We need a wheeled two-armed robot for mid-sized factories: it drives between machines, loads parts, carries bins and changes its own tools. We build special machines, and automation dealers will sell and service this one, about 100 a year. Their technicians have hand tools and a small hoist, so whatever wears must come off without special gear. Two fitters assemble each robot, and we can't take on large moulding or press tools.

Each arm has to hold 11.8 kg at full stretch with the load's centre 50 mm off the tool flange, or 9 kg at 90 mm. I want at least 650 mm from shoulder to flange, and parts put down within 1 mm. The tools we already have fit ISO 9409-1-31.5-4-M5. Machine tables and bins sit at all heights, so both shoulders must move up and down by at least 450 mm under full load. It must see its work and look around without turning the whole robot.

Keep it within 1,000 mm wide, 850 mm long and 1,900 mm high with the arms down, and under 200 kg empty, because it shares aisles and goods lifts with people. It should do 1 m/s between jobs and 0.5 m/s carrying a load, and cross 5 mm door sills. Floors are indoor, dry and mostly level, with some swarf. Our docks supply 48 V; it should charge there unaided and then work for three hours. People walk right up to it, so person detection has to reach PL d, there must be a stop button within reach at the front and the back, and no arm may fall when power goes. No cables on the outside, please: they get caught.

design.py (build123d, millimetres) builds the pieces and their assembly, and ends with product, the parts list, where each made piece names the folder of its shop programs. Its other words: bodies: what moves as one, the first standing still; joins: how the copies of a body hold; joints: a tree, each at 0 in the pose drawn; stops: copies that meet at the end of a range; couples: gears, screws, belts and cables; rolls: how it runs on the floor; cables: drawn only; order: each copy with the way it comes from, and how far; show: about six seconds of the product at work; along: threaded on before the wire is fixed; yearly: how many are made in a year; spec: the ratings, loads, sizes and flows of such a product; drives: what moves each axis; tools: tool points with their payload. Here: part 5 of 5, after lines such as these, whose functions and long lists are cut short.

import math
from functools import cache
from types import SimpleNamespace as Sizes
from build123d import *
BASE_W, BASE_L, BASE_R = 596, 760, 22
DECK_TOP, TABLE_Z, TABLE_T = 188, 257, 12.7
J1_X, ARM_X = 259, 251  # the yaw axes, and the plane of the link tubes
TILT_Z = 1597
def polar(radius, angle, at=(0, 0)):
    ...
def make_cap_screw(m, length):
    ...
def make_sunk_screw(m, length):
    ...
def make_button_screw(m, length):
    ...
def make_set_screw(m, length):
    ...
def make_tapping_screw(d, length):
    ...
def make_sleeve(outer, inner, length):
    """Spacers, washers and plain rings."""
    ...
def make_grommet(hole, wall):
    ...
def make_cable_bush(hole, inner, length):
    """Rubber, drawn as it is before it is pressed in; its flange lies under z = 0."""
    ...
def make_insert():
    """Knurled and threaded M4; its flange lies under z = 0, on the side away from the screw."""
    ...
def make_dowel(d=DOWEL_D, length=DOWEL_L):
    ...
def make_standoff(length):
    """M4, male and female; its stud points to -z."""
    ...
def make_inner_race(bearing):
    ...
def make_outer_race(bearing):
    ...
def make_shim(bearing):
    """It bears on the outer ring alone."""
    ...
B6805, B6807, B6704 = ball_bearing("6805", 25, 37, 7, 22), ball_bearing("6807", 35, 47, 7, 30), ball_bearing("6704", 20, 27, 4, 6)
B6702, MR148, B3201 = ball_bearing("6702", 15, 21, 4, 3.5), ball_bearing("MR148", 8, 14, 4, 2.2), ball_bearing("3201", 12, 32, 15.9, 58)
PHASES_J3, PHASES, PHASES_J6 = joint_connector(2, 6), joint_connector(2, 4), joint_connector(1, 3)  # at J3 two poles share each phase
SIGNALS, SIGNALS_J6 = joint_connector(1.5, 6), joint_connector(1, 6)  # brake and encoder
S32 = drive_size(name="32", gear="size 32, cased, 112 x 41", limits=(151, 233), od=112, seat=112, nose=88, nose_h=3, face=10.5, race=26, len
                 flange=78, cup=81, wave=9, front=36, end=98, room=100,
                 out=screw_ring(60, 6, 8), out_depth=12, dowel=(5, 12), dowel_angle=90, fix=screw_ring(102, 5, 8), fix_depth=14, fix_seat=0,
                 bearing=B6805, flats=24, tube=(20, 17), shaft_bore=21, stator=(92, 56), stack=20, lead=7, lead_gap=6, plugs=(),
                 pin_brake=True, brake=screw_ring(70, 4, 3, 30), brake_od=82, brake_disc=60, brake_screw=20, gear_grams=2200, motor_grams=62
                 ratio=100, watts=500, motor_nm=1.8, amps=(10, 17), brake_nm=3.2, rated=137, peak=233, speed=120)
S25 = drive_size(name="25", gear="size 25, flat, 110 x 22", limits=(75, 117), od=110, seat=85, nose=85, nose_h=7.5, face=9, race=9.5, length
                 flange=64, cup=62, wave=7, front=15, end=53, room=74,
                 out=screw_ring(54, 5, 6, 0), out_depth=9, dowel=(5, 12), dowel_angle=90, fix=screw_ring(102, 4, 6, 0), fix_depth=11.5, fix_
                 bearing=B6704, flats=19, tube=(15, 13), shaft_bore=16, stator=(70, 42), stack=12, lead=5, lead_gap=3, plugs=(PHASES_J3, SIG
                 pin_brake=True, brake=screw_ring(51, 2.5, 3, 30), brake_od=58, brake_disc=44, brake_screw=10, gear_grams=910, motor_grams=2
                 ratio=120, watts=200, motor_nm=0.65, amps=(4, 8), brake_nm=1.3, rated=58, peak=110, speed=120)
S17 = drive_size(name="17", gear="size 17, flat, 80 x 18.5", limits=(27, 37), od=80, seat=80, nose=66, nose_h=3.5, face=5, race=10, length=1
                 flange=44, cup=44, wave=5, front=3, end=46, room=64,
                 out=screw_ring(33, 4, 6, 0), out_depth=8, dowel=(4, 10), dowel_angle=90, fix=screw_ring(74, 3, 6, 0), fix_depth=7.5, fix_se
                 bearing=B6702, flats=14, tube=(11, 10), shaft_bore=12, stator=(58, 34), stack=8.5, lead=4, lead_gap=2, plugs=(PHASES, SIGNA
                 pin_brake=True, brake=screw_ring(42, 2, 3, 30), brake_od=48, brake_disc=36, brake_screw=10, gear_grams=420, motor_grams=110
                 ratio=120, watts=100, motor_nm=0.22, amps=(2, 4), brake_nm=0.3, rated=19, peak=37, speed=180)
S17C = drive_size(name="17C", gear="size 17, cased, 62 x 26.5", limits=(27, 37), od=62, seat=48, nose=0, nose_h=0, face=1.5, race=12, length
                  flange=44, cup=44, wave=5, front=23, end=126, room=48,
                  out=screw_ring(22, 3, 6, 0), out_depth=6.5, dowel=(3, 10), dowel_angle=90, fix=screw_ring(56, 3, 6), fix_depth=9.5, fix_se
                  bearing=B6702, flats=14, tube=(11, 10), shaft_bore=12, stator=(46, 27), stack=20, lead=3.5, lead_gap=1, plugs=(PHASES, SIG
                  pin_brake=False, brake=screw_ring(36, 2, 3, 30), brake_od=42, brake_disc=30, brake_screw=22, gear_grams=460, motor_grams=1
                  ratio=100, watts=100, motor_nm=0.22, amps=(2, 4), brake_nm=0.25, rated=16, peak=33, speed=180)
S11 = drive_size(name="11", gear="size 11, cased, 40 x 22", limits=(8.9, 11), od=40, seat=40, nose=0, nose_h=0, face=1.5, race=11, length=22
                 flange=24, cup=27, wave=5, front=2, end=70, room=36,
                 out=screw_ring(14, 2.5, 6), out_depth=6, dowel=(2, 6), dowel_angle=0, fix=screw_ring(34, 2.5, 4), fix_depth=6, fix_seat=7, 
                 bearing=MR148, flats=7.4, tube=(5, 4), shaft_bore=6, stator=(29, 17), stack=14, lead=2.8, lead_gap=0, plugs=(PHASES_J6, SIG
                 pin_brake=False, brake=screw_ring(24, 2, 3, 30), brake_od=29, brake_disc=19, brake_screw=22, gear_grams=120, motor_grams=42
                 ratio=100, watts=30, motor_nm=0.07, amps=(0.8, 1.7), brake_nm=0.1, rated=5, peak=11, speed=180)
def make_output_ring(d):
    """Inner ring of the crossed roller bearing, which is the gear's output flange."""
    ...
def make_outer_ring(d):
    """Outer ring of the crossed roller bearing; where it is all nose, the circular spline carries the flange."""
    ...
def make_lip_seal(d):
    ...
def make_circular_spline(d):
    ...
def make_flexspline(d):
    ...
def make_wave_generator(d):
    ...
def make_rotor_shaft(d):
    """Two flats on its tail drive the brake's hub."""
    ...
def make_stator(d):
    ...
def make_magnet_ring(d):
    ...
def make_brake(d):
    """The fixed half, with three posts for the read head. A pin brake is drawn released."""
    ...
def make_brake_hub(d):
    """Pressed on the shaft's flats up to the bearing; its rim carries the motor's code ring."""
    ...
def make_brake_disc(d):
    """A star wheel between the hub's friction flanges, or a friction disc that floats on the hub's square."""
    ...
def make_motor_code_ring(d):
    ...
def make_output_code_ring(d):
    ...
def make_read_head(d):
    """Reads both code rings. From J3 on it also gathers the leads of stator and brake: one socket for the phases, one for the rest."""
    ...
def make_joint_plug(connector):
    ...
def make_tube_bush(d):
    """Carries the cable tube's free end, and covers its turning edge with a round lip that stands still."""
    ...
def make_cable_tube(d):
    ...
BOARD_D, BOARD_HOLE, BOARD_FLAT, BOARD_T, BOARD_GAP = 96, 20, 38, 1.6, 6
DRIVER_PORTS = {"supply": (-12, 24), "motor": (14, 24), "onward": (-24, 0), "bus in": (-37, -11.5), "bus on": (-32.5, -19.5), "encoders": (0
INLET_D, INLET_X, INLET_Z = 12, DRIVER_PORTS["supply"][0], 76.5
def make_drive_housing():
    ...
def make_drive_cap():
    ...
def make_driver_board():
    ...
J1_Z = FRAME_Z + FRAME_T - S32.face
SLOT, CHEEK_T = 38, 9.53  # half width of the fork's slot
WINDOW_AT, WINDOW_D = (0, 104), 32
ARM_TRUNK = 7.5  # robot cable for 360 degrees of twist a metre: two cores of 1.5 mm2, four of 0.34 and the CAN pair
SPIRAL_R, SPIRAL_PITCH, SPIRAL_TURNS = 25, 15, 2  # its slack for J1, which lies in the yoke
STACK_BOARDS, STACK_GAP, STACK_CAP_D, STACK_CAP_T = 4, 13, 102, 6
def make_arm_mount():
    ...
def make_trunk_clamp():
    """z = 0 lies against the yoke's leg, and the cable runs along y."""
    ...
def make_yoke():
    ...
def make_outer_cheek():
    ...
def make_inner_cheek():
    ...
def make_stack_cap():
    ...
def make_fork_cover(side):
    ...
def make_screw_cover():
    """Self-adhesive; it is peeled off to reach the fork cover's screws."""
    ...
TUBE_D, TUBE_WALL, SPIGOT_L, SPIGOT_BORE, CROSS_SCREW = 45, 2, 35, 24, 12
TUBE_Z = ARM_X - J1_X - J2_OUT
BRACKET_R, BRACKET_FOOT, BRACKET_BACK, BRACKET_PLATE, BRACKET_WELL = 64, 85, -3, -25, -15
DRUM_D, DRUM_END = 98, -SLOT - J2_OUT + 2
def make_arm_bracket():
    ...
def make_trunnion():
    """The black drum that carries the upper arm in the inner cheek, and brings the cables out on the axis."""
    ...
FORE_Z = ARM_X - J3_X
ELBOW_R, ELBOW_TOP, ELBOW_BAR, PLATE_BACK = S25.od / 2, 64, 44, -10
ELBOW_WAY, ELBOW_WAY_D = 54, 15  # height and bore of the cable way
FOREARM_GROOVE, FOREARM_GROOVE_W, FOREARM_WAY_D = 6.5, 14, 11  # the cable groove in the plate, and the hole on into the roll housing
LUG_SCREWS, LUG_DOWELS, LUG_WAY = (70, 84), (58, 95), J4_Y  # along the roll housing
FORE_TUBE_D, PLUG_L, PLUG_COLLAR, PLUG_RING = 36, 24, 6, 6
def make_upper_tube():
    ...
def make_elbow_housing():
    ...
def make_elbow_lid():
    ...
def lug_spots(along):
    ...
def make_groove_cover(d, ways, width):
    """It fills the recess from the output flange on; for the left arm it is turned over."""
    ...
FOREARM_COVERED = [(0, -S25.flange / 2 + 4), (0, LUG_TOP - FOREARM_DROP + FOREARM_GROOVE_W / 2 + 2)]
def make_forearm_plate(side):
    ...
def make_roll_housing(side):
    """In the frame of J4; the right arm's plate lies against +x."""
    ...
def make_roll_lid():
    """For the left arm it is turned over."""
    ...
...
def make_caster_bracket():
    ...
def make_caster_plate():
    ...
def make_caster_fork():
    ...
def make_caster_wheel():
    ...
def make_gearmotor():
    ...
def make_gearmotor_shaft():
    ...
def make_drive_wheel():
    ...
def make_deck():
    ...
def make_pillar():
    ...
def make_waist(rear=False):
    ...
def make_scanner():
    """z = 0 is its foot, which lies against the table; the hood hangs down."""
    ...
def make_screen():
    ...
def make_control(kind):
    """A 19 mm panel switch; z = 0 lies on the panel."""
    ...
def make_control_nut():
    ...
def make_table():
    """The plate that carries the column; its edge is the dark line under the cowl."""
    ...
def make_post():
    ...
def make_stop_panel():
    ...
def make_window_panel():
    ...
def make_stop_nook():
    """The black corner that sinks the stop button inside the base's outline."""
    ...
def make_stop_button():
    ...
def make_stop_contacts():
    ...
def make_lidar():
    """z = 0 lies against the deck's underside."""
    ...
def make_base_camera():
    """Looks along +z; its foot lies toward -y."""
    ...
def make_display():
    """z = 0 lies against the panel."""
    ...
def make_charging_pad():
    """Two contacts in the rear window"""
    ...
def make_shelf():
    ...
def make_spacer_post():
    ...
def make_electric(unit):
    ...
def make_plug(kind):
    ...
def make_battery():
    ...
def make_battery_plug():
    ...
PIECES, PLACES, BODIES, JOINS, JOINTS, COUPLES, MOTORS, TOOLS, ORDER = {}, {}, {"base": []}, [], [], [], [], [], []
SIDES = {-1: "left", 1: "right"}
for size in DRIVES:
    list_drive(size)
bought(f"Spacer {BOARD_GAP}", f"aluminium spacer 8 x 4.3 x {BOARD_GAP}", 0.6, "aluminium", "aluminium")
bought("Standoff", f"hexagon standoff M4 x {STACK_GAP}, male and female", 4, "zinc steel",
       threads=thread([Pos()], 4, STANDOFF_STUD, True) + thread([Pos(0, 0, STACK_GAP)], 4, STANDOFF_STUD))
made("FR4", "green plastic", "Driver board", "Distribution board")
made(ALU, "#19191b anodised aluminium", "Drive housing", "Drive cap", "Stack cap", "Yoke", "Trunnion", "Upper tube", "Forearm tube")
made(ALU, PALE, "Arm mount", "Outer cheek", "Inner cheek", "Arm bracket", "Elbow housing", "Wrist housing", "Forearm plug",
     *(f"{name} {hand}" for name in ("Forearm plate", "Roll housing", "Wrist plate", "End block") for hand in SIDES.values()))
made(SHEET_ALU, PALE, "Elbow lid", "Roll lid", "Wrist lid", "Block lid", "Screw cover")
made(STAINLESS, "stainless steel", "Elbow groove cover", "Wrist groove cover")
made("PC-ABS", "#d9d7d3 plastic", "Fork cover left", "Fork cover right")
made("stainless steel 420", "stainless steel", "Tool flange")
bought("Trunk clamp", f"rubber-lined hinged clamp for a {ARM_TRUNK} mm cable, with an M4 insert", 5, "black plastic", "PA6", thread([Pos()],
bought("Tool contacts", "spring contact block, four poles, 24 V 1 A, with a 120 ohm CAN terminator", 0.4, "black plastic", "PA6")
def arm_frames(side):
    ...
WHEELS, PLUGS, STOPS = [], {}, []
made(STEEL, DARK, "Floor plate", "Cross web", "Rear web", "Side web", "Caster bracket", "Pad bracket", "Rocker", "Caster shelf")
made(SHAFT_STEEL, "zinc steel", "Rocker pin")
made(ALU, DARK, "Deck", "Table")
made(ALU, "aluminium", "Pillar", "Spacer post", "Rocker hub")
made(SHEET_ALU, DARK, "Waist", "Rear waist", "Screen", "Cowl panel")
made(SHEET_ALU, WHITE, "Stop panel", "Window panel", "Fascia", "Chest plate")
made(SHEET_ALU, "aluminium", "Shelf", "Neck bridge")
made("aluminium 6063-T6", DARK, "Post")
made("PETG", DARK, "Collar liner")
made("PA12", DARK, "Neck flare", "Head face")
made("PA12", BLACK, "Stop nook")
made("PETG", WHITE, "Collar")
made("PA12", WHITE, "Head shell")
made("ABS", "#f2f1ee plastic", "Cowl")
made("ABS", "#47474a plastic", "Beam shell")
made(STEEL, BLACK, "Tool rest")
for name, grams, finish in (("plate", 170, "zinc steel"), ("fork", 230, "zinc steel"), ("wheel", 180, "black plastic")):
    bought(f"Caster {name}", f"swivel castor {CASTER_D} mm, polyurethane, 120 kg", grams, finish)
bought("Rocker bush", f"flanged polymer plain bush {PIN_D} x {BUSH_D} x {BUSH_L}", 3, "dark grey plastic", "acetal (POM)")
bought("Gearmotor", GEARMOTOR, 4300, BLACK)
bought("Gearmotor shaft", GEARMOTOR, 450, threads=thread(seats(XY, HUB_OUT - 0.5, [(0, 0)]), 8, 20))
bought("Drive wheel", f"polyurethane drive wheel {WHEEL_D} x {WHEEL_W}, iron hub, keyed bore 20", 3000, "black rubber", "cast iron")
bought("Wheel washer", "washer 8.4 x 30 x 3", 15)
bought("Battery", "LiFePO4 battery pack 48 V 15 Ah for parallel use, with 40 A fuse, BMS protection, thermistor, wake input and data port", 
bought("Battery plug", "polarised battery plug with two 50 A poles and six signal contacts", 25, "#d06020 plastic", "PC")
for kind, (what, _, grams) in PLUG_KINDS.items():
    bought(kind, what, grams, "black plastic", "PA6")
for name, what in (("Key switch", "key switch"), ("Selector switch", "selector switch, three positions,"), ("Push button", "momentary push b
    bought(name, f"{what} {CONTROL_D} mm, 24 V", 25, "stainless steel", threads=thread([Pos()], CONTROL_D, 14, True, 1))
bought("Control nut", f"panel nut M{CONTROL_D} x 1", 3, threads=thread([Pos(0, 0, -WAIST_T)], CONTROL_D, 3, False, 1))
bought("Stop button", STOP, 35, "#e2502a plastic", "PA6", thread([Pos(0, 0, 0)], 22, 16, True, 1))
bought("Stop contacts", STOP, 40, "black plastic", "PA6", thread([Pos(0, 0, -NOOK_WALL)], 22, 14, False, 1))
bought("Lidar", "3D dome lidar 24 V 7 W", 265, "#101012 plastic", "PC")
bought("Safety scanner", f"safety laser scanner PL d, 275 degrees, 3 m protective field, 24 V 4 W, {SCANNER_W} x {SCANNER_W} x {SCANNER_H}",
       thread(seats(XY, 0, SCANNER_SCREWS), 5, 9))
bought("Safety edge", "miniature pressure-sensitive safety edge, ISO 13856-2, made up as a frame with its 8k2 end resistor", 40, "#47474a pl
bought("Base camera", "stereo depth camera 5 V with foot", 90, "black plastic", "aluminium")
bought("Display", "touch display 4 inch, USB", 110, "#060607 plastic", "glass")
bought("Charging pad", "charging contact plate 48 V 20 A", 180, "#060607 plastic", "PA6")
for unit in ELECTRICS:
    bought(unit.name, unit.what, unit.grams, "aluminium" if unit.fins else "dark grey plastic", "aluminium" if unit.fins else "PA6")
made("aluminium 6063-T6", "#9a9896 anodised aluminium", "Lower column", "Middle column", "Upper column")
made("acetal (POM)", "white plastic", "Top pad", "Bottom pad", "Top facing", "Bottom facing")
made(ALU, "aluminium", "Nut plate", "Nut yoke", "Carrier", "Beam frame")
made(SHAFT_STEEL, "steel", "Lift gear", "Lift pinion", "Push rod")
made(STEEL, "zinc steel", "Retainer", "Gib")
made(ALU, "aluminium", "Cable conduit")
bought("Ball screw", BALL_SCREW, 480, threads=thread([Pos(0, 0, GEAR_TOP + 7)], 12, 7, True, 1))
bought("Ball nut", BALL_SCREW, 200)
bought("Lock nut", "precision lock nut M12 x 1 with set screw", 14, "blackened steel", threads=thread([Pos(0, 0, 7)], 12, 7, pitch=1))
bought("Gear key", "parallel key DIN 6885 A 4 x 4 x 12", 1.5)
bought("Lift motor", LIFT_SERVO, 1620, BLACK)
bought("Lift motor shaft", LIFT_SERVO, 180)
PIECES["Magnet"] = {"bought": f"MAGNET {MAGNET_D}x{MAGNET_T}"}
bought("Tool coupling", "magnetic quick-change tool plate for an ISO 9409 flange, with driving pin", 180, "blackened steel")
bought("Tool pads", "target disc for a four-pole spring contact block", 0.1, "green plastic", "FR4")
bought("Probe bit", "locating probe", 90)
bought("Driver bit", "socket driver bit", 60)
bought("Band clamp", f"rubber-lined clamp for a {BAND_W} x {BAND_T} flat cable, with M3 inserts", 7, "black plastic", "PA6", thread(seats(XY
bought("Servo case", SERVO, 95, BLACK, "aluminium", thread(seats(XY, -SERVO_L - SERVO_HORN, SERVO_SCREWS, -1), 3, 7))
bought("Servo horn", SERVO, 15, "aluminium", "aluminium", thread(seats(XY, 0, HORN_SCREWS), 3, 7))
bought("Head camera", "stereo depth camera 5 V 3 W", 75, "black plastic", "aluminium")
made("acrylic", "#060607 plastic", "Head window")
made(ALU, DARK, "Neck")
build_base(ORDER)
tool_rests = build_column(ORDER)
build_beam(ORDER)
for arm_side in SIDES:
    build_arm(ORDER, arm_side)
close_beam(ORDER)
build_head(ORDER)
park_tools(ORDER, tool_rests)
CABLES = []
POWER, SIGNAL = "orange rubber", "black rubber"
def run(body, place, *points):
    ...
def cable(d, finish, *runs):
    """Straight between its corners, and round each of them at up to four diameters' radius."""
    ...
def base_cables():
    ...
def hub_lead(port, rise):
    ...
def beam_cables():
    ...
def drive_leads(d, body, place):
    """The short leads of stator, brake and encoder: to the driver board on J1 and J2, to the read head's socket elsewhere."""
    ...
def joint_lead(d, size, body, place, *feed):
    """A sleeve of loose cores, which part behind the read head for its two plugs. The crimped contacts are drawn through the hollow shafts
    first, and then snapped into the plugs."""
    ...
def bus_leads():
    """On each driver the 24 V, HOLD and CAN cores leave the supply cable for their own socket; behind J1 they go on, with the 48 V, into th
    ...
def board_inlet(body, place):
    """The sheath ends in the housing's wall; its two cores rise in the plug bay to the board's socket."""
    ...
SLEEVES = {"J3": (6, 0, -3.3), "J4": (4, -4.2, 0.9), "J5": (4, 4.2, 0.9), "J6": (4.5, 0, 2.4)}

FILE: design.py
def arm_cables(side):
    f, hand = arm_frames(side), SIDES[side]
    shoulder, upper, root, forearm, palm = (f"{hand} {link}" for link in ("shoulder", "upper arm", "elbow", "forearm", "hand"))
    board_top = S32.head1 + BOARD_GAP + BOARD_T
    approach = hub_lead(f"{hand} arm", 16 if side < 0 else 58) + (run("beam", Pos(), (-80, -50, J1_Z + INLET_Z), (100, -50, J1_Z + INLET_Z)) if side > 0 else [])
    cable(ARM_TRUNK, POWER, approach, board_inlet("beam", f.j1))
    drive_leads(S32, "beam", f.j1)
    drive_leads(S32, shoulder, f.j2)

    # One trunk passes J1. It is gripped in the driver board and in the yoke, and the 490 mm between, most of them in a loose spiral, share the twist
    y, corner = WINDOW_AT[1], SPIRAL_R / math.cos(math.radians(30))
    lead_in = [(0, 0, 178), (5.5, 0, 165), (*polar(corner, -45), 149), (*polar(corner, -98), 128)]
    spiral = [(*polar(corner, 30 + 60 * k), y + SPIRAL_PITCH * k / 6) for k in reversed(range(6 * SPIRAL_TURNS - 2))]
    splice = (0, y, -SLOT - CHEEK_T - 4)
    cable(ARM_TRUNK, POWER, run("beam", f.j1, (0, 0, board_top + 2), (0, 0, S32.head1)),
          run(shoulder, f.fork, *((a, up, b) for a, b, up in lead_in + spiral), (SPIRAL_R, y, -12), (8, y, -36), (8, y, splice[2] - 2)))
    cable(ARM_TRUNK, POWER, run(shoulder, f.fork, (-4, y - 7, splice[2]), (-4, y - 7, 70)), board_inlet(shoulder, f.j2))

    lanes, motor_x = {}, DRIVER_PORTS["motor"][0]
    for k, (joint, (size, x, y)) in enumerate(SLEEVES.items()):
        z = BOARD_T - SLOT - CHEEK_T - (k + 1) * (STACK_GAP + BOARD_T)
        cable(4, POWER, run(shoulder, f.fork, splice, (3 * k, 92, max(z, -88)), (INLET_X, 58, z + 4), (INLET_X, BOARD_FLAT, z + 2.6)))
        lanes[joint] = (run(shoulder, f.fork, (motor_x, BOARD_FLAT, z + 2.6), (motor_x, 56, z + 6), (motor_x, 24, z + 9.5), (x, y, z + 9.5), (x, y, z + 19), (x, y, -SLOT - 2))
                        + run(upper, f.j2, (x, y, DRUM_END + 4), (x, y, TUBE_Z + y), (x, -BRACKET_FOOT, TUBE_Z + y))
                        + run(upper, f.j3, (x, ELBOW_TOP + SPIGOT_L, FORE_Z + y + 4), (0.7 * x, ELBOW_TOP - 2, FORE_Z + 0.7 * y + 3), (0.7 * x, ELBOW_WAY + y, FORE_Z + y + 11),
                              (x, ELBOW_WAY + y, S25.end - (8 if joint == "J3" else 2.3))))
    joint_lead(S25, SLEEVES["J3"][0], upper, f.j3, lanes["J3"], run(upper, f.j3, (0, 41, S25.end - 8), (7, 31, S25.end - 3.4)))
    way = lug_spots([LUG_WAY])[0]
    for joint in ("J4", "J5", "J6"):
        wide, deep = 1.1 * SLEEVES[joint][1], 2.3 - FOREARM_GROOVE  # side by side in the groove, bunched in the bores
        x, y = 0.55 * wide, 3.3 if wide else -0.4
        lanes[joint] += (run(upper, f.j3, (x, -y, S25.end - 2.3), (x, -y, S25.wall1))
                         + run(root, f.j3, (x, y, 8), (x, y, deep), (wide, -22, deep), (wide, way[1] + 22, deep), (x, way[1] + 1.5 - y, deep), (x, way[1] + 1.5 - y, 6), (x, way[1] + 1.5 - y, FORE_Z)))
    joint_lead(S17C, SLEEVES["J4"][0], root, f.j4, lanes["J4"], run(root, f.j4, (0, -11, LUG_WAY - 6), (0, -11, S17C.head1 + 14)))
    for joint, x in (("J5", 2.3), ("J6", -2.1)):
        lanes[joint] += (run(root, f.j4, (x, 0, LUG_WAY), (x, 0, S17C.head1)) + run(forearm, f.j4, (x, 0, 0))
                         + run(forearm, f.j5, (x, WRIST_NECK + PLUG_L, ARM_X - J5_X), (x, WRIST_WAY + 2, ARM_X - J5_X), (x, WRIST_WAY + 2, S17.end - 2.3)))
    joint_lead(S17, SLEEVES["J5"][0], forearm, f.j5, lanes["J5"], run(forearm, f.j5, (2.3, 29, S17.end - 2.3)))
    (x, y), deep, above = block_spots([BLOCK_WAY])[0], 2.4 - WRIST_GROOVE, S11.end - 4
    joint_lead(S11, SLEEVES["J6"][0], palm, f.j6, lanes["J6"], run(forearm, f.j5, (0, -2.6, S17.end - 2.3), (0, -2.6, S17.wall1)),
               run(palm, f.j5, (0, 2.6, 7), (0, 2.6, deep), *((side * a, b, deep) for a, b in WRIST_BENDS), (side * x, y - 2, deep), (side * x, y - 2, 6)), run(palm, f.j6, (-side * 6, 0, above)))
    cable(2.4, SIGNAL, run(palm, f.j6, (-side * 6, 0, above), (0, 0, above), (0, 0, S11.wall1)), run(f"{hand} flange", f.j6, (0, 0, PILOT_DEPTH - FLANGE_T)))


base_cables()
beam_cables()
bus_leads()
for arm_side in SIDES:
    arm_cables(arm_side)


def copies(name, piece):
    return [place * piece for place in PLACES[name]]


if __name__ == "__main__":
    assembly = Compound(children=[
        *copies("Floor plate", make_floor_plate()),  # Floor plate
        *copies("Side web", make_side_web()),  # Side web
        *copies("Cross web", make_cross_web()),  # Cross web
        *copies("Rear web", make_cross_web(rear=True)),  # Rear web
        *copies("Caster bracket", make_caster_bracket()),  # Caster bracket
        *copies("Pad bracket", make_pad_bracket()),  # Pad bracket
        *copies("Grommet 28", make_grommet(WEB_WAY_D, STEEL_T)),  # Grommet 28
        *copies("Caster plate", make_caster_plate()),  # Caster plate
        *copies("Caster fork", make_caster_fork()),  # Caster fork
        *copies("Caster wheel", make_caster_wheel()),  # Caster wheel
        *copies("Rocker pin", make_rocker_pin()),  # Rocker pin
        *copies("Rocker", make_rocker()),  # Rocker
        *copies("Caster shelf", make_caster_shelf()),  # Caster shelf
        *copies("Rocker hub", make_rocker_hub()),  # Rocker hub
        *copies("Rocker bush", make_rocker_bush()),  # Rocker bush
        *copies("Wheel washer", make_sleeve(30, 8.4, 3)),  # Wheel washer
        *copies("Gearmotor", make_gearmotor()),  # Gearmotor
        *copies("Gearmotor shaft", make_gearmotor_shaft()),  # Gearmotor shaft
        *copies("Drive wheel", make_drive_wheel()),  # Drive wheel
        *copies("Charging pad", make_charging_pad()),  # Charging pad
        *copies("Contactor", make_electric(ELECTRICS[1])),  # Contactor
        *copies("Converter", make_electric(ELECTRICS[2])),  # Converter
        *copies("Safety relay", make_electric(ELECTRICS[3])),  # Safety relay
        *copies("Power plug", make_plug("Power plug")),  # Power plug
        *copies("Plug", make_plug("Plug")),  # Plug
        *copies("Branch plug", make_plug("Branch plug")),  # Branch plug
        *copies("Supply plug", make_plug("Supply plug")),  # Supply plug
        *copies("Trunk plug", make_plug("Trunk plug")),  # Trunk plug
        *copies("Safety plug", make_plug("Safety plug")),  # Safety plug
        *copies("Spacer post", make_spacer_post()),  # Spacer post
        *copies("Shelf", make_shelf()),  # Shelf
        *copies("Main breaker", make_electric(ELECTRICS[0])),  # Main breaker
        *copies("Computer", make_electric(ELECTRICS[4])),  # Computer
        *copies("Wheel controller", make_electric(ELECTRICS[5])),  # Wheel controller
        *copies("Lift controller", make_electric(ELECTRICS[6])),  # Lift controller
        *copies("Coil plug", make_plug("Coil plug")),  # Coil plug
        *copies("Pilot plug", make_plug("Pilot plug")),  # Pilot plug
        *copies("Bus plug", make_plug("Bus plug")),  # Bus plug
        *copies("Network plug", make_plug("Network plug")),  # Network plug
        *copies("USB plug", make_plug("USB plug")),  # USB plug
        *copies("Motor plug", make_plug("Motor plug")),  # Motor plug
        *copies("Battery", make_battery()),  # Battery
        *copies("Battery plug", make_battery_plug()),  # Battery plug
        *copies("Deck", make_deck()),  # Deck
        *copies("Base camera", make_base_camera()),  # Base camera
        *copies("Lidar", make_lidar()),  # Lidar
        *copies("Post", make_post()),  # Post
        *copies("Stop nook", make_stop_nook()),  # Stop nook
        *copies("Stop button", make_stop_button()),  # Stop button
        *copies("Stop contacts", make_stop_contacts()),  # Stop contacts
        *copies("Stop panel", make_stop_panel()),  # Stop panel
        *copies("Window panel", make_window_panel()),  # Window panel
        *copies("Display", make_display()),  # Display
        *copies("Pillar", make_pillar()),  # Pillar
        *copies("Waist", make_waist()),  # Waist
        *copies("Rear waist", make_waist(rear=True)),  # Rear waist
        *copies("Key switch", make_control("Key switch")),  # Key switch
        *copies("Control nut", make_control_nut()),  # Control nut
        *copies("Selector switch", make_control("Selector switch")),  # Selector switch
        *copies("Push button", make_control("Push button")),  # Push button
        *copies("Screen", make_screen()),  # Screen
        *copies("Table", make_table()),  # Table
        *copies("Table grommet", make_grommet(TABLE_WAY_D, TABLE_T)),  # Table grommet
        *copies("Safety scanner", make_scanner()),  # Safety scanner
        *copies("Lower column", make_column_tube(LOWER)),  # Lower column
        *copies("Band clamp", make_band_clamp()),  # Band clamp
        *copies("Cowl", make_cowl()),  # Cowl
        *copies("Cowl panel", make_cowl_panel()),  # Cowl panel
        *copies("Collar", make_collar()),  # Collar
        *copies("Collar liner", make_collar_liner()),  # Collar liner
        *copies("Safety edge", make_safety_edge()),  # Safety edge
        *copies("Tool rest", make_tool_rest()),  # Tool rest
        *copies("Top pad", make_top_pad()),  # Top pad
        *copies("Gib", make_gib()),  # Gib
        *copies("Top facing", make_gib_facing(top=True)),  # Top facing
        *copies("Nut plate", make_nut_plate()),  # Nut plate
        *copies("Ball screw", make_ball_screw()),  # Ball screw
        *copies("Ball nut", make_ball_nut()),  # Ball nut
        *copies("Middle column", make_column_tube(MIDDLE)),  # Middle column
        *copies("Bottom pad", make_bottom_pad()),  # Bottom pad
        *copies("Bottom facing", make_gib_facing(top=False)),  # Bottom facing
        *copies("Insert", make_insert()),  # Insert
        *copies("Nut yoke", make_nut_yoke()),  # Nut yoke
        *copies("Push rod", make_push_rod()),  # Push rod
        *copies("Carrier", make_carrier()),  # Carrier
        *copies("Lift motor", make_lift_motor()),  # Lift motor
        *copies("Lift motor shaft", make_lift_motor_shaft()),  # Lift motor shaft
        *copies("Lift pinion", make_lift_pinion()),  # Lift pinion
        *copies("Inner race 3201", make_inner_race(B3201)),  # Inner race 3201
        *copies("Outer race 3201", make_outer_race(B3201)),  # Outer race 3201
        *copies("Retainer", make_retainer()),  # Retainer
        *copies("Gear key", make_gear_key()),  # Gear key
        *copies("Lift gear", make_lift_gear()),  # Lift gear
        *copies("Lock nut", make_lock_nut()),  # Lock nut
        *copies("Upper column", make_column_tube(UPPER)),  # Upper column
        *copies("Beam frame", make_beam_frame()),  # Beam frame
        *copies("Cable conduit", make_cable_conduit()),  # Cable conduit
        *copies("Cable bush 22", make_cable_bush(CONDUIT_BORE, 19, 8)),  # Cable bush 22
        *copies("Spacer 6", make_sleeve(8, 4.3, BOARD_GAP)),  # Spacer 6
        *copies("Distribution board", make_distribution_board()),  # Distribution board
        *copies("Neck bridge", make_neck_bridge()),  # Neck bridge
        *copies("Cable bush 16", make_cable_bush(BRIDGE_WAY, SERVO_BORE, 3)),  # Cable bush 16
        *copies("Servo case", make_servo_case()),  # Servo case
        *copies("Servo horn", make_servo_horn()),  # Servo horn
        *copies("Drive housing", make_drive_housing()),  # Drive housing
        *copies("Stator 32", make_stator(S32)),  # Stator 32
        *copies("Rotor shaft 32", make_rotor_shaft(S32)),  # Rotor shaft 32
        *copies("Magnet ring 32", make_magnet_ring(S32)),  # Magnet ring 32
        *copies("Wave generator 32", make_wave_generator(S32)),  # Wave generator 32
        *copies("Inner race 6805", make_inner_race(B6805)),  # Inner race 6805
        *copies("Outer race 6805", make_outer_race(B6805)),  # Outer race 6805
        *copies("Output ring 32", make_output_ring(S32)),  # Output ring 32
        *copies("Flexspline 32", make_flexspline(S32)),  # Flexspline 32
        *copies("Outer ring 32", make_outer_ring(S32)),  # Outer ring 32
        *copies("Circular spline 32", make_circular_spline(S32)),  # Circular spline 32
        *copies("Lip seal 32", make_lip_seal(S32)),  # Lip seal 32
        *copies("Cable tube 32", make_cable_tube(S32)),  # Cable tube 32
        *copies("Shim 6805", make_shim(B6805)),  # Shim 6805
        *copies("Dowel 5x12", make_dowel(5, 12)),  # Dowel 5x12
        *copies("Brake 32", make_brake(S32)),  # Brake 32
        *copies("Brake disc 32", make_brake_disc(S32)),  # Brake disc 32
        *copies("Brake hub 32", make_brake_hub(S32)),  # Brake hub 32
        *copies("Motor code ring 32", make_motor_code_ring(S32)),  # Motor code ring 32
        *copies("Output code ring 32", make_output_code_ring(S32)),  # Output code ring 32
        *copies("Read head 32", make_read_head(S32)),  # Read head 32
        *copies("Tube bush 32", make_tube_bush(S32)),  # Tube bush 32
        *copies("Driver board", make_driver_board()),  # Driver board
        *copies("Cable bush 20", make_cable_bush(BOARD_HOLE, ARM_TRUNK, 4)),  # Cable bush 20
        *copies("Drive cap", make_drive_cap()),  # Drive cap
        *copies("Arm mount", make_arm_mount()),  # Arm mount
        *copies("Yoke", make_yoke()),  # Yoke
        *copies("Dowel", make_dowel()),  # Dowel
        *copies("Trunk clamp", make_trunk_clamp()),  # Trunk clamp
        *copies("Outer cheek", make_outer_cheek()),  # Outer cheek
        *copies("Grommet 32", make_grommet(WINDOW_D, CHEEK_T)),  # Grommet 32
        *copies("Arm bracket", make_arm_bracket()),  # Arm bracket
        *copies("Trunnion", make_trunnion()),  # Trunnion
        *copies("Inner race 6807", make_inner_race(B6807)),  # Inner race 6807
        *copies("Outer race 6807", make_outer_race(B6807)),  # Outer race 6807
        *copies("Inner cheek", make_inner_cheek()),  # Inner cheek
        *copies("Standoff", make_standoff(STACK_GAP)),  # Standoff
        *copies("Stack cap", make_stack_cap()),  # Stack cap
        *copies("Upper tube", make_upper_tube()),  # Upper tube
        *copies("Elbow housing", make_elbow_housing()),  # Elbow housing
        *copies("Stator 25", make_stator(S25)),  # Stator 25
        *copies("Rotor shaft 25", make_rotor_shaft(S25)),  # Rotor shaft 25
        *copies("Magnet ring 25", make_magnet_ring(S25)),  # Magnet ring 25
        *copies("Wave generator 25", make_wave_generator(S25)),  # Wave generator 25
        *copies("Inner race 6704", make_inner_race(B6704)),  # Inner race 6704
        *copies("Outer race 6704", make_outer_race(B6704)),  # Outer race 6704
        *copies("Output ring 25", make_output_ring(S25)),  # Output ring 25
        *copies("Flexspline 25", make_flexspline(S25)),  # Flexspline 25
        *copies("Outer ring 25", make_outer_ring(S25)),  # Outer ring 25
        *copies("Circular spline 25", make_circular_spline(S25)),  # Circular spline 25
        *copies("Lip seal 25", make_lip_seal(S25)),  # Lip seal 25
        *copies("Cable tube 25", make_cable_tube(S25)),  # Cable tube 25
        *copies("Shim 6704", make_shim(B6704)),  # Shim 6704
        *copies("Brake 25", make_brake(S25)),  # Brake 25
        *copies("Brake disc 25", make_brake_disc(S25)),  # Brake disc 25
        *copies("Brake hub 25", make_brake_hub(S25)),  # Brake hub 25
        *copies("Motor code ring 25", make_motor_code_ring(S25)),  # Motor code ring 25
        *copies("Output code ring 25", make_output_code_ring(S25)),  # Output code ring 25
        *copies("Read head 25", make_read_head(S25)),  # Read head 25
        *copies("Tube bush 25", make_tube_bush(S25)),  # Tube bush 25

        *copies("Joint plug 6x2", make_joint_plug(PHASES_J3)),  # Joint plug 6x2
        *copies("Joint plug 6x1.5", make_joint_plug(SIGNALS)),  # Joint plug 6x1.5
        *copies("Elbow lid", make_elbow_lid()),  # Elbow lid
        *copies("Forearm plate left", make_forearm_plate(-1)),  # Forearm plate left
        *copies("Elbow groove cover", make_groove_cover(S25, FOREARM_COVERED, FOREARM_GROOVE_W)),  # Elbow groove cover
        *copies("End block left", make_end_block(-1)),  # End block left
        *copies("Stator 11", make_stator(S11)),  # Stator 11
        *copies("Rotor shaft 11", make_rotor_shaft(S11)),  # Rotor shaft 11
        *copies("Magnet ring 11", make_magnet_ring(S11)),  # Magnet ring 11
        *copies("Wave generator 11", make_wave_generator(S11)),  # Wave generator 11
        *copies("Inner race MR148", make_inner_race(MR148)),  # Inner race MR148
        *copies("Outer race MR148", make_outer_race(MR148)),  # Outer race MR148
        *copies("Output ring 11", make_output_ring(S11)),  # Output ring 11
        *copies("Flexspline 11", make_flexspline(S11)),  # Flexspline 11
        *copies("Outer ring 11", make_outer_ring(S11)),  # Outer ring 11
        *copies("Circular spline 11", make_circular_spline(S11)),  # Circular spline 11
        *copies("Lip seal 11", make_lip_seal(S11)),  # Lip seal 11
        *copies("Cable tube 11", make_cable_tube(S11)),  # Cable tube 11
        *copies("Shim MR148", make_shim(MR148)),  # Shim MR148
        *copies("Dowel 2x6", make_dowel(2, 6)),  # Dowel 2x6
        *copies("Brake 11", make_brake(S11)),  # Brake 11
        *copies("Brake disc 11", make_brake_disc(S11)),  # Brake disc 11
        *copies("Brake hub 11", make_brake_hub(S11)),  # Brake hub 11
        *copies("Motor code ring 11", make_motor_code_ring(S11)),  # Motor code ring 11
        *copies("Output code ring 11", make_output_code_ring(S11)),  # Output code ring 11
        *copies("Read head 11", make_read_head(S11)),  # Read head 11
        *copies("Tube bush 11", make_tube_bush(S11)),  # Tube bush 11
        *copies("Joint plug 3x1", make_joint_plug(PHASES_J6)),  # Joint plug 3x1
        *copies("Joint plug 6x1", make_joint_plug(SIGNALS_J6)),  # Joint plug 6x1
        *copies("Block lid", make_block_lid()),  # Block lid
        *copies("Tool flange", make_tool_flange()),  # Tool flange
        *copies("Tool contacts", make_tool_contacts()),  # Tool contacts
        *copies("Wrist housing", make_wrist_housing()),  # Wrist housing
        *copies("Stator 17", make_stator(S17)),  # Stator 17
        *copies("Rotor shaft 17", make_rotor_shaft(S17)),  # Rotor shaft 17
        *copies("Magnet ring 17", make_magnet_ring(S17)),  # Magnet ring 17
        *copies("Wave generator 17", make_wave_generator(S17)),  # Wave generator 17
        *copies("Inner race 6702", make_inner_race(B6702)),  # Inner race 6702
        *copies("Outer race 6702", make_outer_race(B6702)),  # Outer race 6702
        *copies("Output ring 17", make_output_ring(S17)),  # Output ring 17
        *copies("Flexspline 17", make_flexspline(S17)),  # Flexspline 17
        *copies("Outer ring 17", make_outer_ring(S17)),  # Outer ring 17
        *copies("Circular spline 17", make_circular_spline(S17)),  # Circular spline 17
        *copies("Lip seal 17", make_lip_seal(S17)),  # Lip seal 17
        *copies("Cable tube 17", make_cable_tube(S17)),  # Cable tube 17
        *copies("Shim 6702", make_shim(B6702)),  # Shim 6702
        *copies("Dowel 4x10", make_dowel(4, 10)),  # Dowel 4x10
        *copies("Brake 17", make_brake(S17)),  # Brake 17
        *copies("Brake disc 17", make_brake_disc(S17)),  # Brake disc 17
        *copies("Brake hub 17", make_brake_hub(S17)),  # Brake hub 17
        *copies("Motor code ring 17", make_motor_code_ring(S17)),  # Motor code ring 17
        *copies("Output code ring 17", make_output_code_ring(S17)),  # Output code ring 17
        *copies("Read head 17", make_read_head(S17)),  # Read head 17
        *copies("Tube bush 17", make_tube_bush(S17)),  # Tube bush 17
        *copies("Joint plug 4x2", make_joint_plug(PHASES)),  # Joint plug 4x2
        *copies("Wrist lid", make_wrist_lid()),  # Wrist lid
        *copies("Wrist plate left", make_wrist_plate(-1)),  # Wrist plate left
        *copies("Wrist groove cover", make_groove_cover(S17, WRIST_COVERED, WRIST_GROOVE_W)),  # Wrist groove cover
        *copies("Roll housing left", make_roll_housing(-1)),  # Roll housing left
        *copies("Stator 17C", make_stator(S17C)),  # Stator 17C
        *copies("Rotor shaft 17C", make_rotor_shaft(S17C)),  # Rotor shaft 17C
        *copies("Magnet ring 17C", make_magnet_ring(S17C)),  # Magnet ring 17C
        *copies("Wave generator 17C", make_wave_generator(S17C)),  # Wave generator 17C
        *copies("Output ring 17C", make_output_ring(S17C)),  # Output ring 17C
        *copies("Flexspline 17C", make_flexspline(S17C)),  # Flexspline 17C
        *copies("Outer ring 17C", make_outer_ring(S17C)),  # Outer ring 17C
        *copies("Circular spline 17C", make_circular_spline(S17C)),  # Circular spline 17C
        *copies("Lip seal 17C", make_lip_seal(S17C)),  # Lip seal 17C
        *copies("Cable tube 17C", make_cable_tube(S17C)),  # Cable tube 17C
        *copies("Dowel 3x10", make_dowel(3, 10)),  # Dowel 3x10
        *copies("Brake 17C", make_brake(S17C)),  # Brake 17C
        *copies("Brake disc 17C", make_brake_disc(S17C)),  # Brake disc 17C
        *copies("Brake hub 17C", make_brake_hub(S17C)),  # Brake hub 17C
        *copies("Motor code ring 17C", make_motor_code_ring(S17C)),  # Motor code ring 17C
        *copies("Output code ring 17C", make_output_code_ring(S17C)),  # Output code ring 17C
        *copies("Read head 17C", make_read_head(S17C)),  # Read head 17C
        *copies("Tube bush 17C", make_tube_bush(S17C)),  # Tube bush 17C
        *copies("Roll lid", make_roll_lid()),  # Roll lid
        *copies("Forearm plug", make_forearm_plug()),  # Forearm plug
        *copies("Forearm tube", make_forearm_tube()),  # Forearm tube
        *copies("Fork cover left", make_fork_cover(-1)),  # Fork cover left
        *copies("Screw cover", make_screw_cover()),  # Screw cover
        *copies("Fork cover right", make_fork_cover(1)),  # Fork cover right
        *copies("Forearm plate right", make_forearm_plate(1)),  # Forearm plate right
        *copies("End block right", make_end_block(1)),  # End block right
        *copies("Wrist plate right", make_wrist_plate(1)),  # Wrist plate right
        *copies("Roll housing right", make_roll_housing(1)),  # Roll housing right
        *copies("Beam shell", make_beam_shell()),  # Beam shell
        *copies("Fascia", make_fascia()),  # Fascia
        *copies("Chest plate", make_chest_plate()),  # Chest plate
        *copies("Neck", make_neck()),  # Neck
        *copies("Neck flare", make_neck_flare()),  # Neck flare
        *copies("Head face", make_head_face()),  # Head face
        *copies("Head window", make_head_window()),  # Head window
        *copies("Head camera", make_head_camera()),  # Head camera
        *copies("Head shell", make_head_shell()),  # Head shell
        *copies("Magnet", make_magnet()),  # Magnet
        *copies("Tool coupling", make_tool_coupling()),  # Tool coupling
        *copies("Tool pads", make_tool_pads()),  # Tool pads
        *copies("Driver bit", make_tool_bit(24, 12, 9)),  # Driver bit
        *copies("Probe bit", make_tool_bit(28, 19, 14)),  # Probe bit
        *copies("Cap screw M6x10", make_cap_screw(6, 10)),  # Cap screw M6x10
        *copies("Sunk screw M6x14", make_sunk_screw(6, 14)),  # Sunk screw M6x14
        *copies("Cap screw M6x16", make_cap_screw(6, 16)),  # Cap screw M6x16
        *copies("Cap screw M8x20", make_cap_screw(8, 20)),  # Cap screw M8x20
        *copies("Cap screw M6x18", make_cap_screw(6, 18)),  # Cap screw M6x18
        *copies("Cap screw M4x10", make_cap_screw(4, 10)),  # Cap screw M4x10
        *copies("Cap screw M4x8", make_cap_screw(4, 8)),  # Cap screw M4x8
        *copies("Button screw M4x16", make_button_screw(4, 16)),  # Button screw M4x16
        *copies("Cap screw M4x12", make_cap_screw(4, 12)),  # Cap screw M4x12
        *copies("Cap screw M3x20", make_cap_screw(3, 20)),  # Cap screw M3x20
        *copies("Tapping screw 4.2x19", make_tapping_screw(4.2, 19)),  # Tapping screw 4.2x19
        *copies("Button screw M3x6", make_button_screw(3, 6)),  # Button screw M3x6
        *copies("Cap screw M8x30", make_cap_screw(8, 30)),  # Cap screw M8x30
        *copies("Cap screw M4x20", make_cap_screw(4, 20)),  # Cap screw M4x20
        *copies("Button screw M3x8", make_button_screw(3, 8)),  # Button screw M3x8
        *copies("Cap screw M6x110", make_cap_screw(6, 110)),  # Cap screw M6x110
        *copies("Cap screw M6x90", make_cap_screw(6, 90)),  # Cap screw M6x90
        *copies("Sunk screw M3x8", make_sunk_screw(3, 8)),  # Sunk screw M3x8
        *copies("Set screw M5x5", make_set_screw(5, 5)),  # Set screw M5x5
        *copies("Cap screw M5x16", make_cap_screw(5, 16)),  # Cap screw M5x16
        *copies("Button screw M4x8", make_button_screw(4, 8)),  # Button screw M4x8
        *copies("Cap screw M6x25", make_cap_screw(6, 25)),  # Cap screw M6x25
        *copies("Cap screw M5x20", make_cap_screw(5, 20)),  # Cap screw M5x20
        *copies("Cap screw M6x35", make_cap_screw(6, 35)),  # Cap screw M6x35
        *copies("Sunk screw M3x10", make_sunk_screw(3, 10)),  # Sunk screw M3x10
        *copies("Cap screw M4x16", make_cap_screw(4, 16)),  # Cap screw M4x16
        *copies("Cap screw M3x8", make_cap_screw(3, 8)),  # Cap screw M3x8
        *copies("Cap screw M5x12", make_cap_screw(5, 12)),  # Cap screw M5x12
        *copies("Cap screw M5x55", make_cap_screw(5, 55)),  # Cap screw M5x55
        *copies("Cap screw M6x60", make_cap_screw(6, 60)),  # Cap screw M6x60
        *copies("Cap screw M5x45", make_cap_screw(5, 45)),  # Cap screw M5x45
        *copies("Cap screw M6x20", make_cap_screw(6, 20)),  # Cap screw M6x20
        *copies("Cap screw M2.5x10", make_cap_screw(2.5, 10)),  # Cap screw M2.5x10
        *copies("Sunk screw M2x6", make_sunk_screw(2, 6)),  # Sunk screw M2x6
        *copies("Cap screw M2.5x20", make_cap_screw(2.5, 20)),  # Cap screw M2.5x20
        *copies("Cap screw M2x22", make_cap_screw(2, 22)),  # Cap screw M2x22
        *copies("Cap screw M2.5x8", make_cap_screw(2.5, 8)),  # Cap screw M2.5x8
        *copies("Cap screw M2x10", make_cap_screw(2, 10)),  # Cap screw M2x10
        *copies("Sunk screw M4x14", make_sunk_screw(4, 14)),  # Sunk screw M4x14
        *copies("Cap screw M3x30", make_cap_screw(3, 30)),  # Cap screw M3x30
        *copies("Cap screw M2x6", make_cap_screw(2, 6)),  # Cap screw M2x6
        *copies("Cap screw M3x35", make_cap_screw(3, 35)),  # Cap screw M3x35
        *copies("Sunk screw M4x8", make_sunk_screw(4, 8)),  # Sunk screw M4x8
        *copies("Button screw M4x6", make_button_screw(4, 6)),  # Button screw M4x6
        *copies("Cap screw M3x10", make_cap_screw(3, 10)),  # Cap screw M3x10
        *copies("Tapping screw 2.9x9.5", make_tapping_screw(2.9, 9.5)),  # Tapping screw 2.9x9.5
    ])


def arms(j1=0, j2=0, j3=0, j4=0, j5=0, j6=0):
    """Both arms, as mirror images."""
    return {f"{hand} J{k}": value * (side if k in (1, 4, 6) else 1) for side, hand in SIDES.items() for k, value in enumerate((j1, j2, j3, j4, j5, j6), 1)}


product = {
    "name": "Dual-arm mobile manipulator",
    "yearly": 100,
    "pieces": PIECES,
    "bodies": BODIES,
    "joins": JOINS,
    "joints": JOINTS,
    "stops": STOPS,
    "couples": COUPLES,
    "drives": MOTORS,
    "tools": TOOLS,
    "rolls": {"along": [0, -1, 0], "wheels": WHEELS},
    # Rails
    #   48 V, 32 A: two packs in parallel > breaker box > both contactors in series > wheel controller > lift controller > power trunk (2 x 4 mm2)
    #     > distribution board, which fuses each arm at 20 A > J1 driver > J2 driver and the four drivers in the inner cheek.
    #     The charging pad has its own 25 A branch (2 x 4 mm2), which the breaker box closes when the computer asks for it over CAN.
    #   Pilot: beside its XT60 lead, each pack has a six-core cable to the breaker box: wake line and return, management bus and thermistor.
    #     The key in the rear waist closes both wake lines there; the box passes the packs' state on to the computer over CAN.
    #   24 V, 15 A: converter, fed ahead of the contactors, with a fused outlet each for the safety controller (9 A on two pairs of Mini-Fit
    #     poles), the computer (2.5 A), both lidars (0.3 A each) and the logic of the wheel and lift controllers (0.3 A each). The stop trunk takes
    #     it on to the logic of the joint drivers (0.5 A an arm, fused at 2 A). All of these live through a stop.
    #   HOLD, 48 V, 4 A: a branch of its own from the breaker box, switched by the safety controller; in and out by Mini-Fit plugs. It alone feeds
    #     the arms' brake coils (2.9 A at 58 V) and the gate drivers of J1 to J6, so motors that feed back can't keep a brake open or a bridge alive.
    #   Switched 24 V, from the safety controller: brake and safe torque off of the wheel and lift controllers (M12, 1 A a pole at most); by the
    #     stop trunk, the head's servos (3 A) and each arm's tool contacts (limited to 1 A, and dead until the tool is seated). No M12 carries 48 V.
    #   5 V, 3 A: the computer's USB ports, for the three cameras and the display. Each joint driver makes 5 V for its encoder, and 3.3 V.
    # Loads
    #   Wheel motors, 20 A peak, with brakes and encoders: wheel controller, one 9 mm hybrid cable each, slack for the rocker's swing.
    #   Lift motor, 25 A peak, with brake and encoder: lift controller, by a 7 mm coiled cable in the column.
    #   J1 and J2 (17 A peak): the driver board behind the motor; phases through the bulkhead, brake and encoder by their own leads.
    #   J3 (8 A peak, 0.75 mm2) and J4 to J6 (4 A peak at most, 0.25 mm2): one board each in the inner cheek, and one sleeve each through the
    #     hollow shafts to two latching plugs on the joint's read head, one for the phases (two poles a phase at J3) and one for brake and encoder.
    #     The encoders answer on RS-485, and report the winding's temperature too.
    #   Tool contacts: two cores and the CAN pair in J6's sleeve, through its hollow shaft.
    #   Head servos: distribution board. Head camera: its own USB 3 cable, through the hollow pan servo. Base cameras and display: computer.
    #   Lidars, which serve navigation only: Ethernet to the computer, 24 V from the converter.
    #   CAN: four lines from the computer, each with 120 ohms at both ends: wheel and lift controllers and breaker box; the left arm and the right
    #     arm, from driver to driver, ending in the tool contacts; the head, ending on the distribution board.
    #   Stop buttons, both safety scanners, the collar's safety edge and the computer's watchdog: each by its own cable to the safety controller,
    #     which drops both contactors, HOLD and the switched 24 V, and tells the computer. The scanners' fields go by the speed that it reads from the
    #     wheel encoders, up to 3 m, and at rest cover the arms' reach: wheels, lift and arms all stop before a person gets to them. The lift slows to
    #     20 mm/s as a tube's end nears the collar. After a stop button or the edge, only the reset button in the rear waist brings the drives back.
    #   Rescue: the selector in the rear waist chooses wheels, lift or arms, and the button beside it is held. The safety controller does this
    #     without the computer, and with the contactors closed, so that the motors take the load before a brake lifts and the brake pins are
    #     free: the wheels roll by hand, the lift creeps upward only, and the arms hold their weight and yield to a push. There is no fan.
    "cables": CABLES,
    "order": ORDER,
    "show": [
        {"move": {"roll": 400, "head pan": -35, **arms(j1=20, j2=-15, j3=25)}, "seconds": 1.2},
        {"move": {"head pan": 0, "head tilt": 30, "lift": -150, **arms(j1=10, j2=60, j3=-35, j4=20, j5=-25, j6=90)}, "seconds": 1.4},
        {"move": arms(j1=-6, j2=60, j3=-45, j4=0, j5=-15, j6=0), "seconds": 0.8},
        {"move": {"lift": 0, "head tilt": 0, **arms(j1=-6, j2=95, j3=-60, j5=-35)}, "seconds": 1.3},
        {"move": {"roll": 0, "head pan": 45, **arms(j1=70, j2=45, j3=10, j4=90, j5=45, j6=-90)}, "seconds": 1.4},
        {"move": {"head pan": 0, **arms()}, "seconds": 1.2},
    ],
    "spec": {"size": [2 * BEAM_HALF, BASE_L, TILT_Z + HEAD_UP + 46], "grams": 175000, "volts": 48},
}
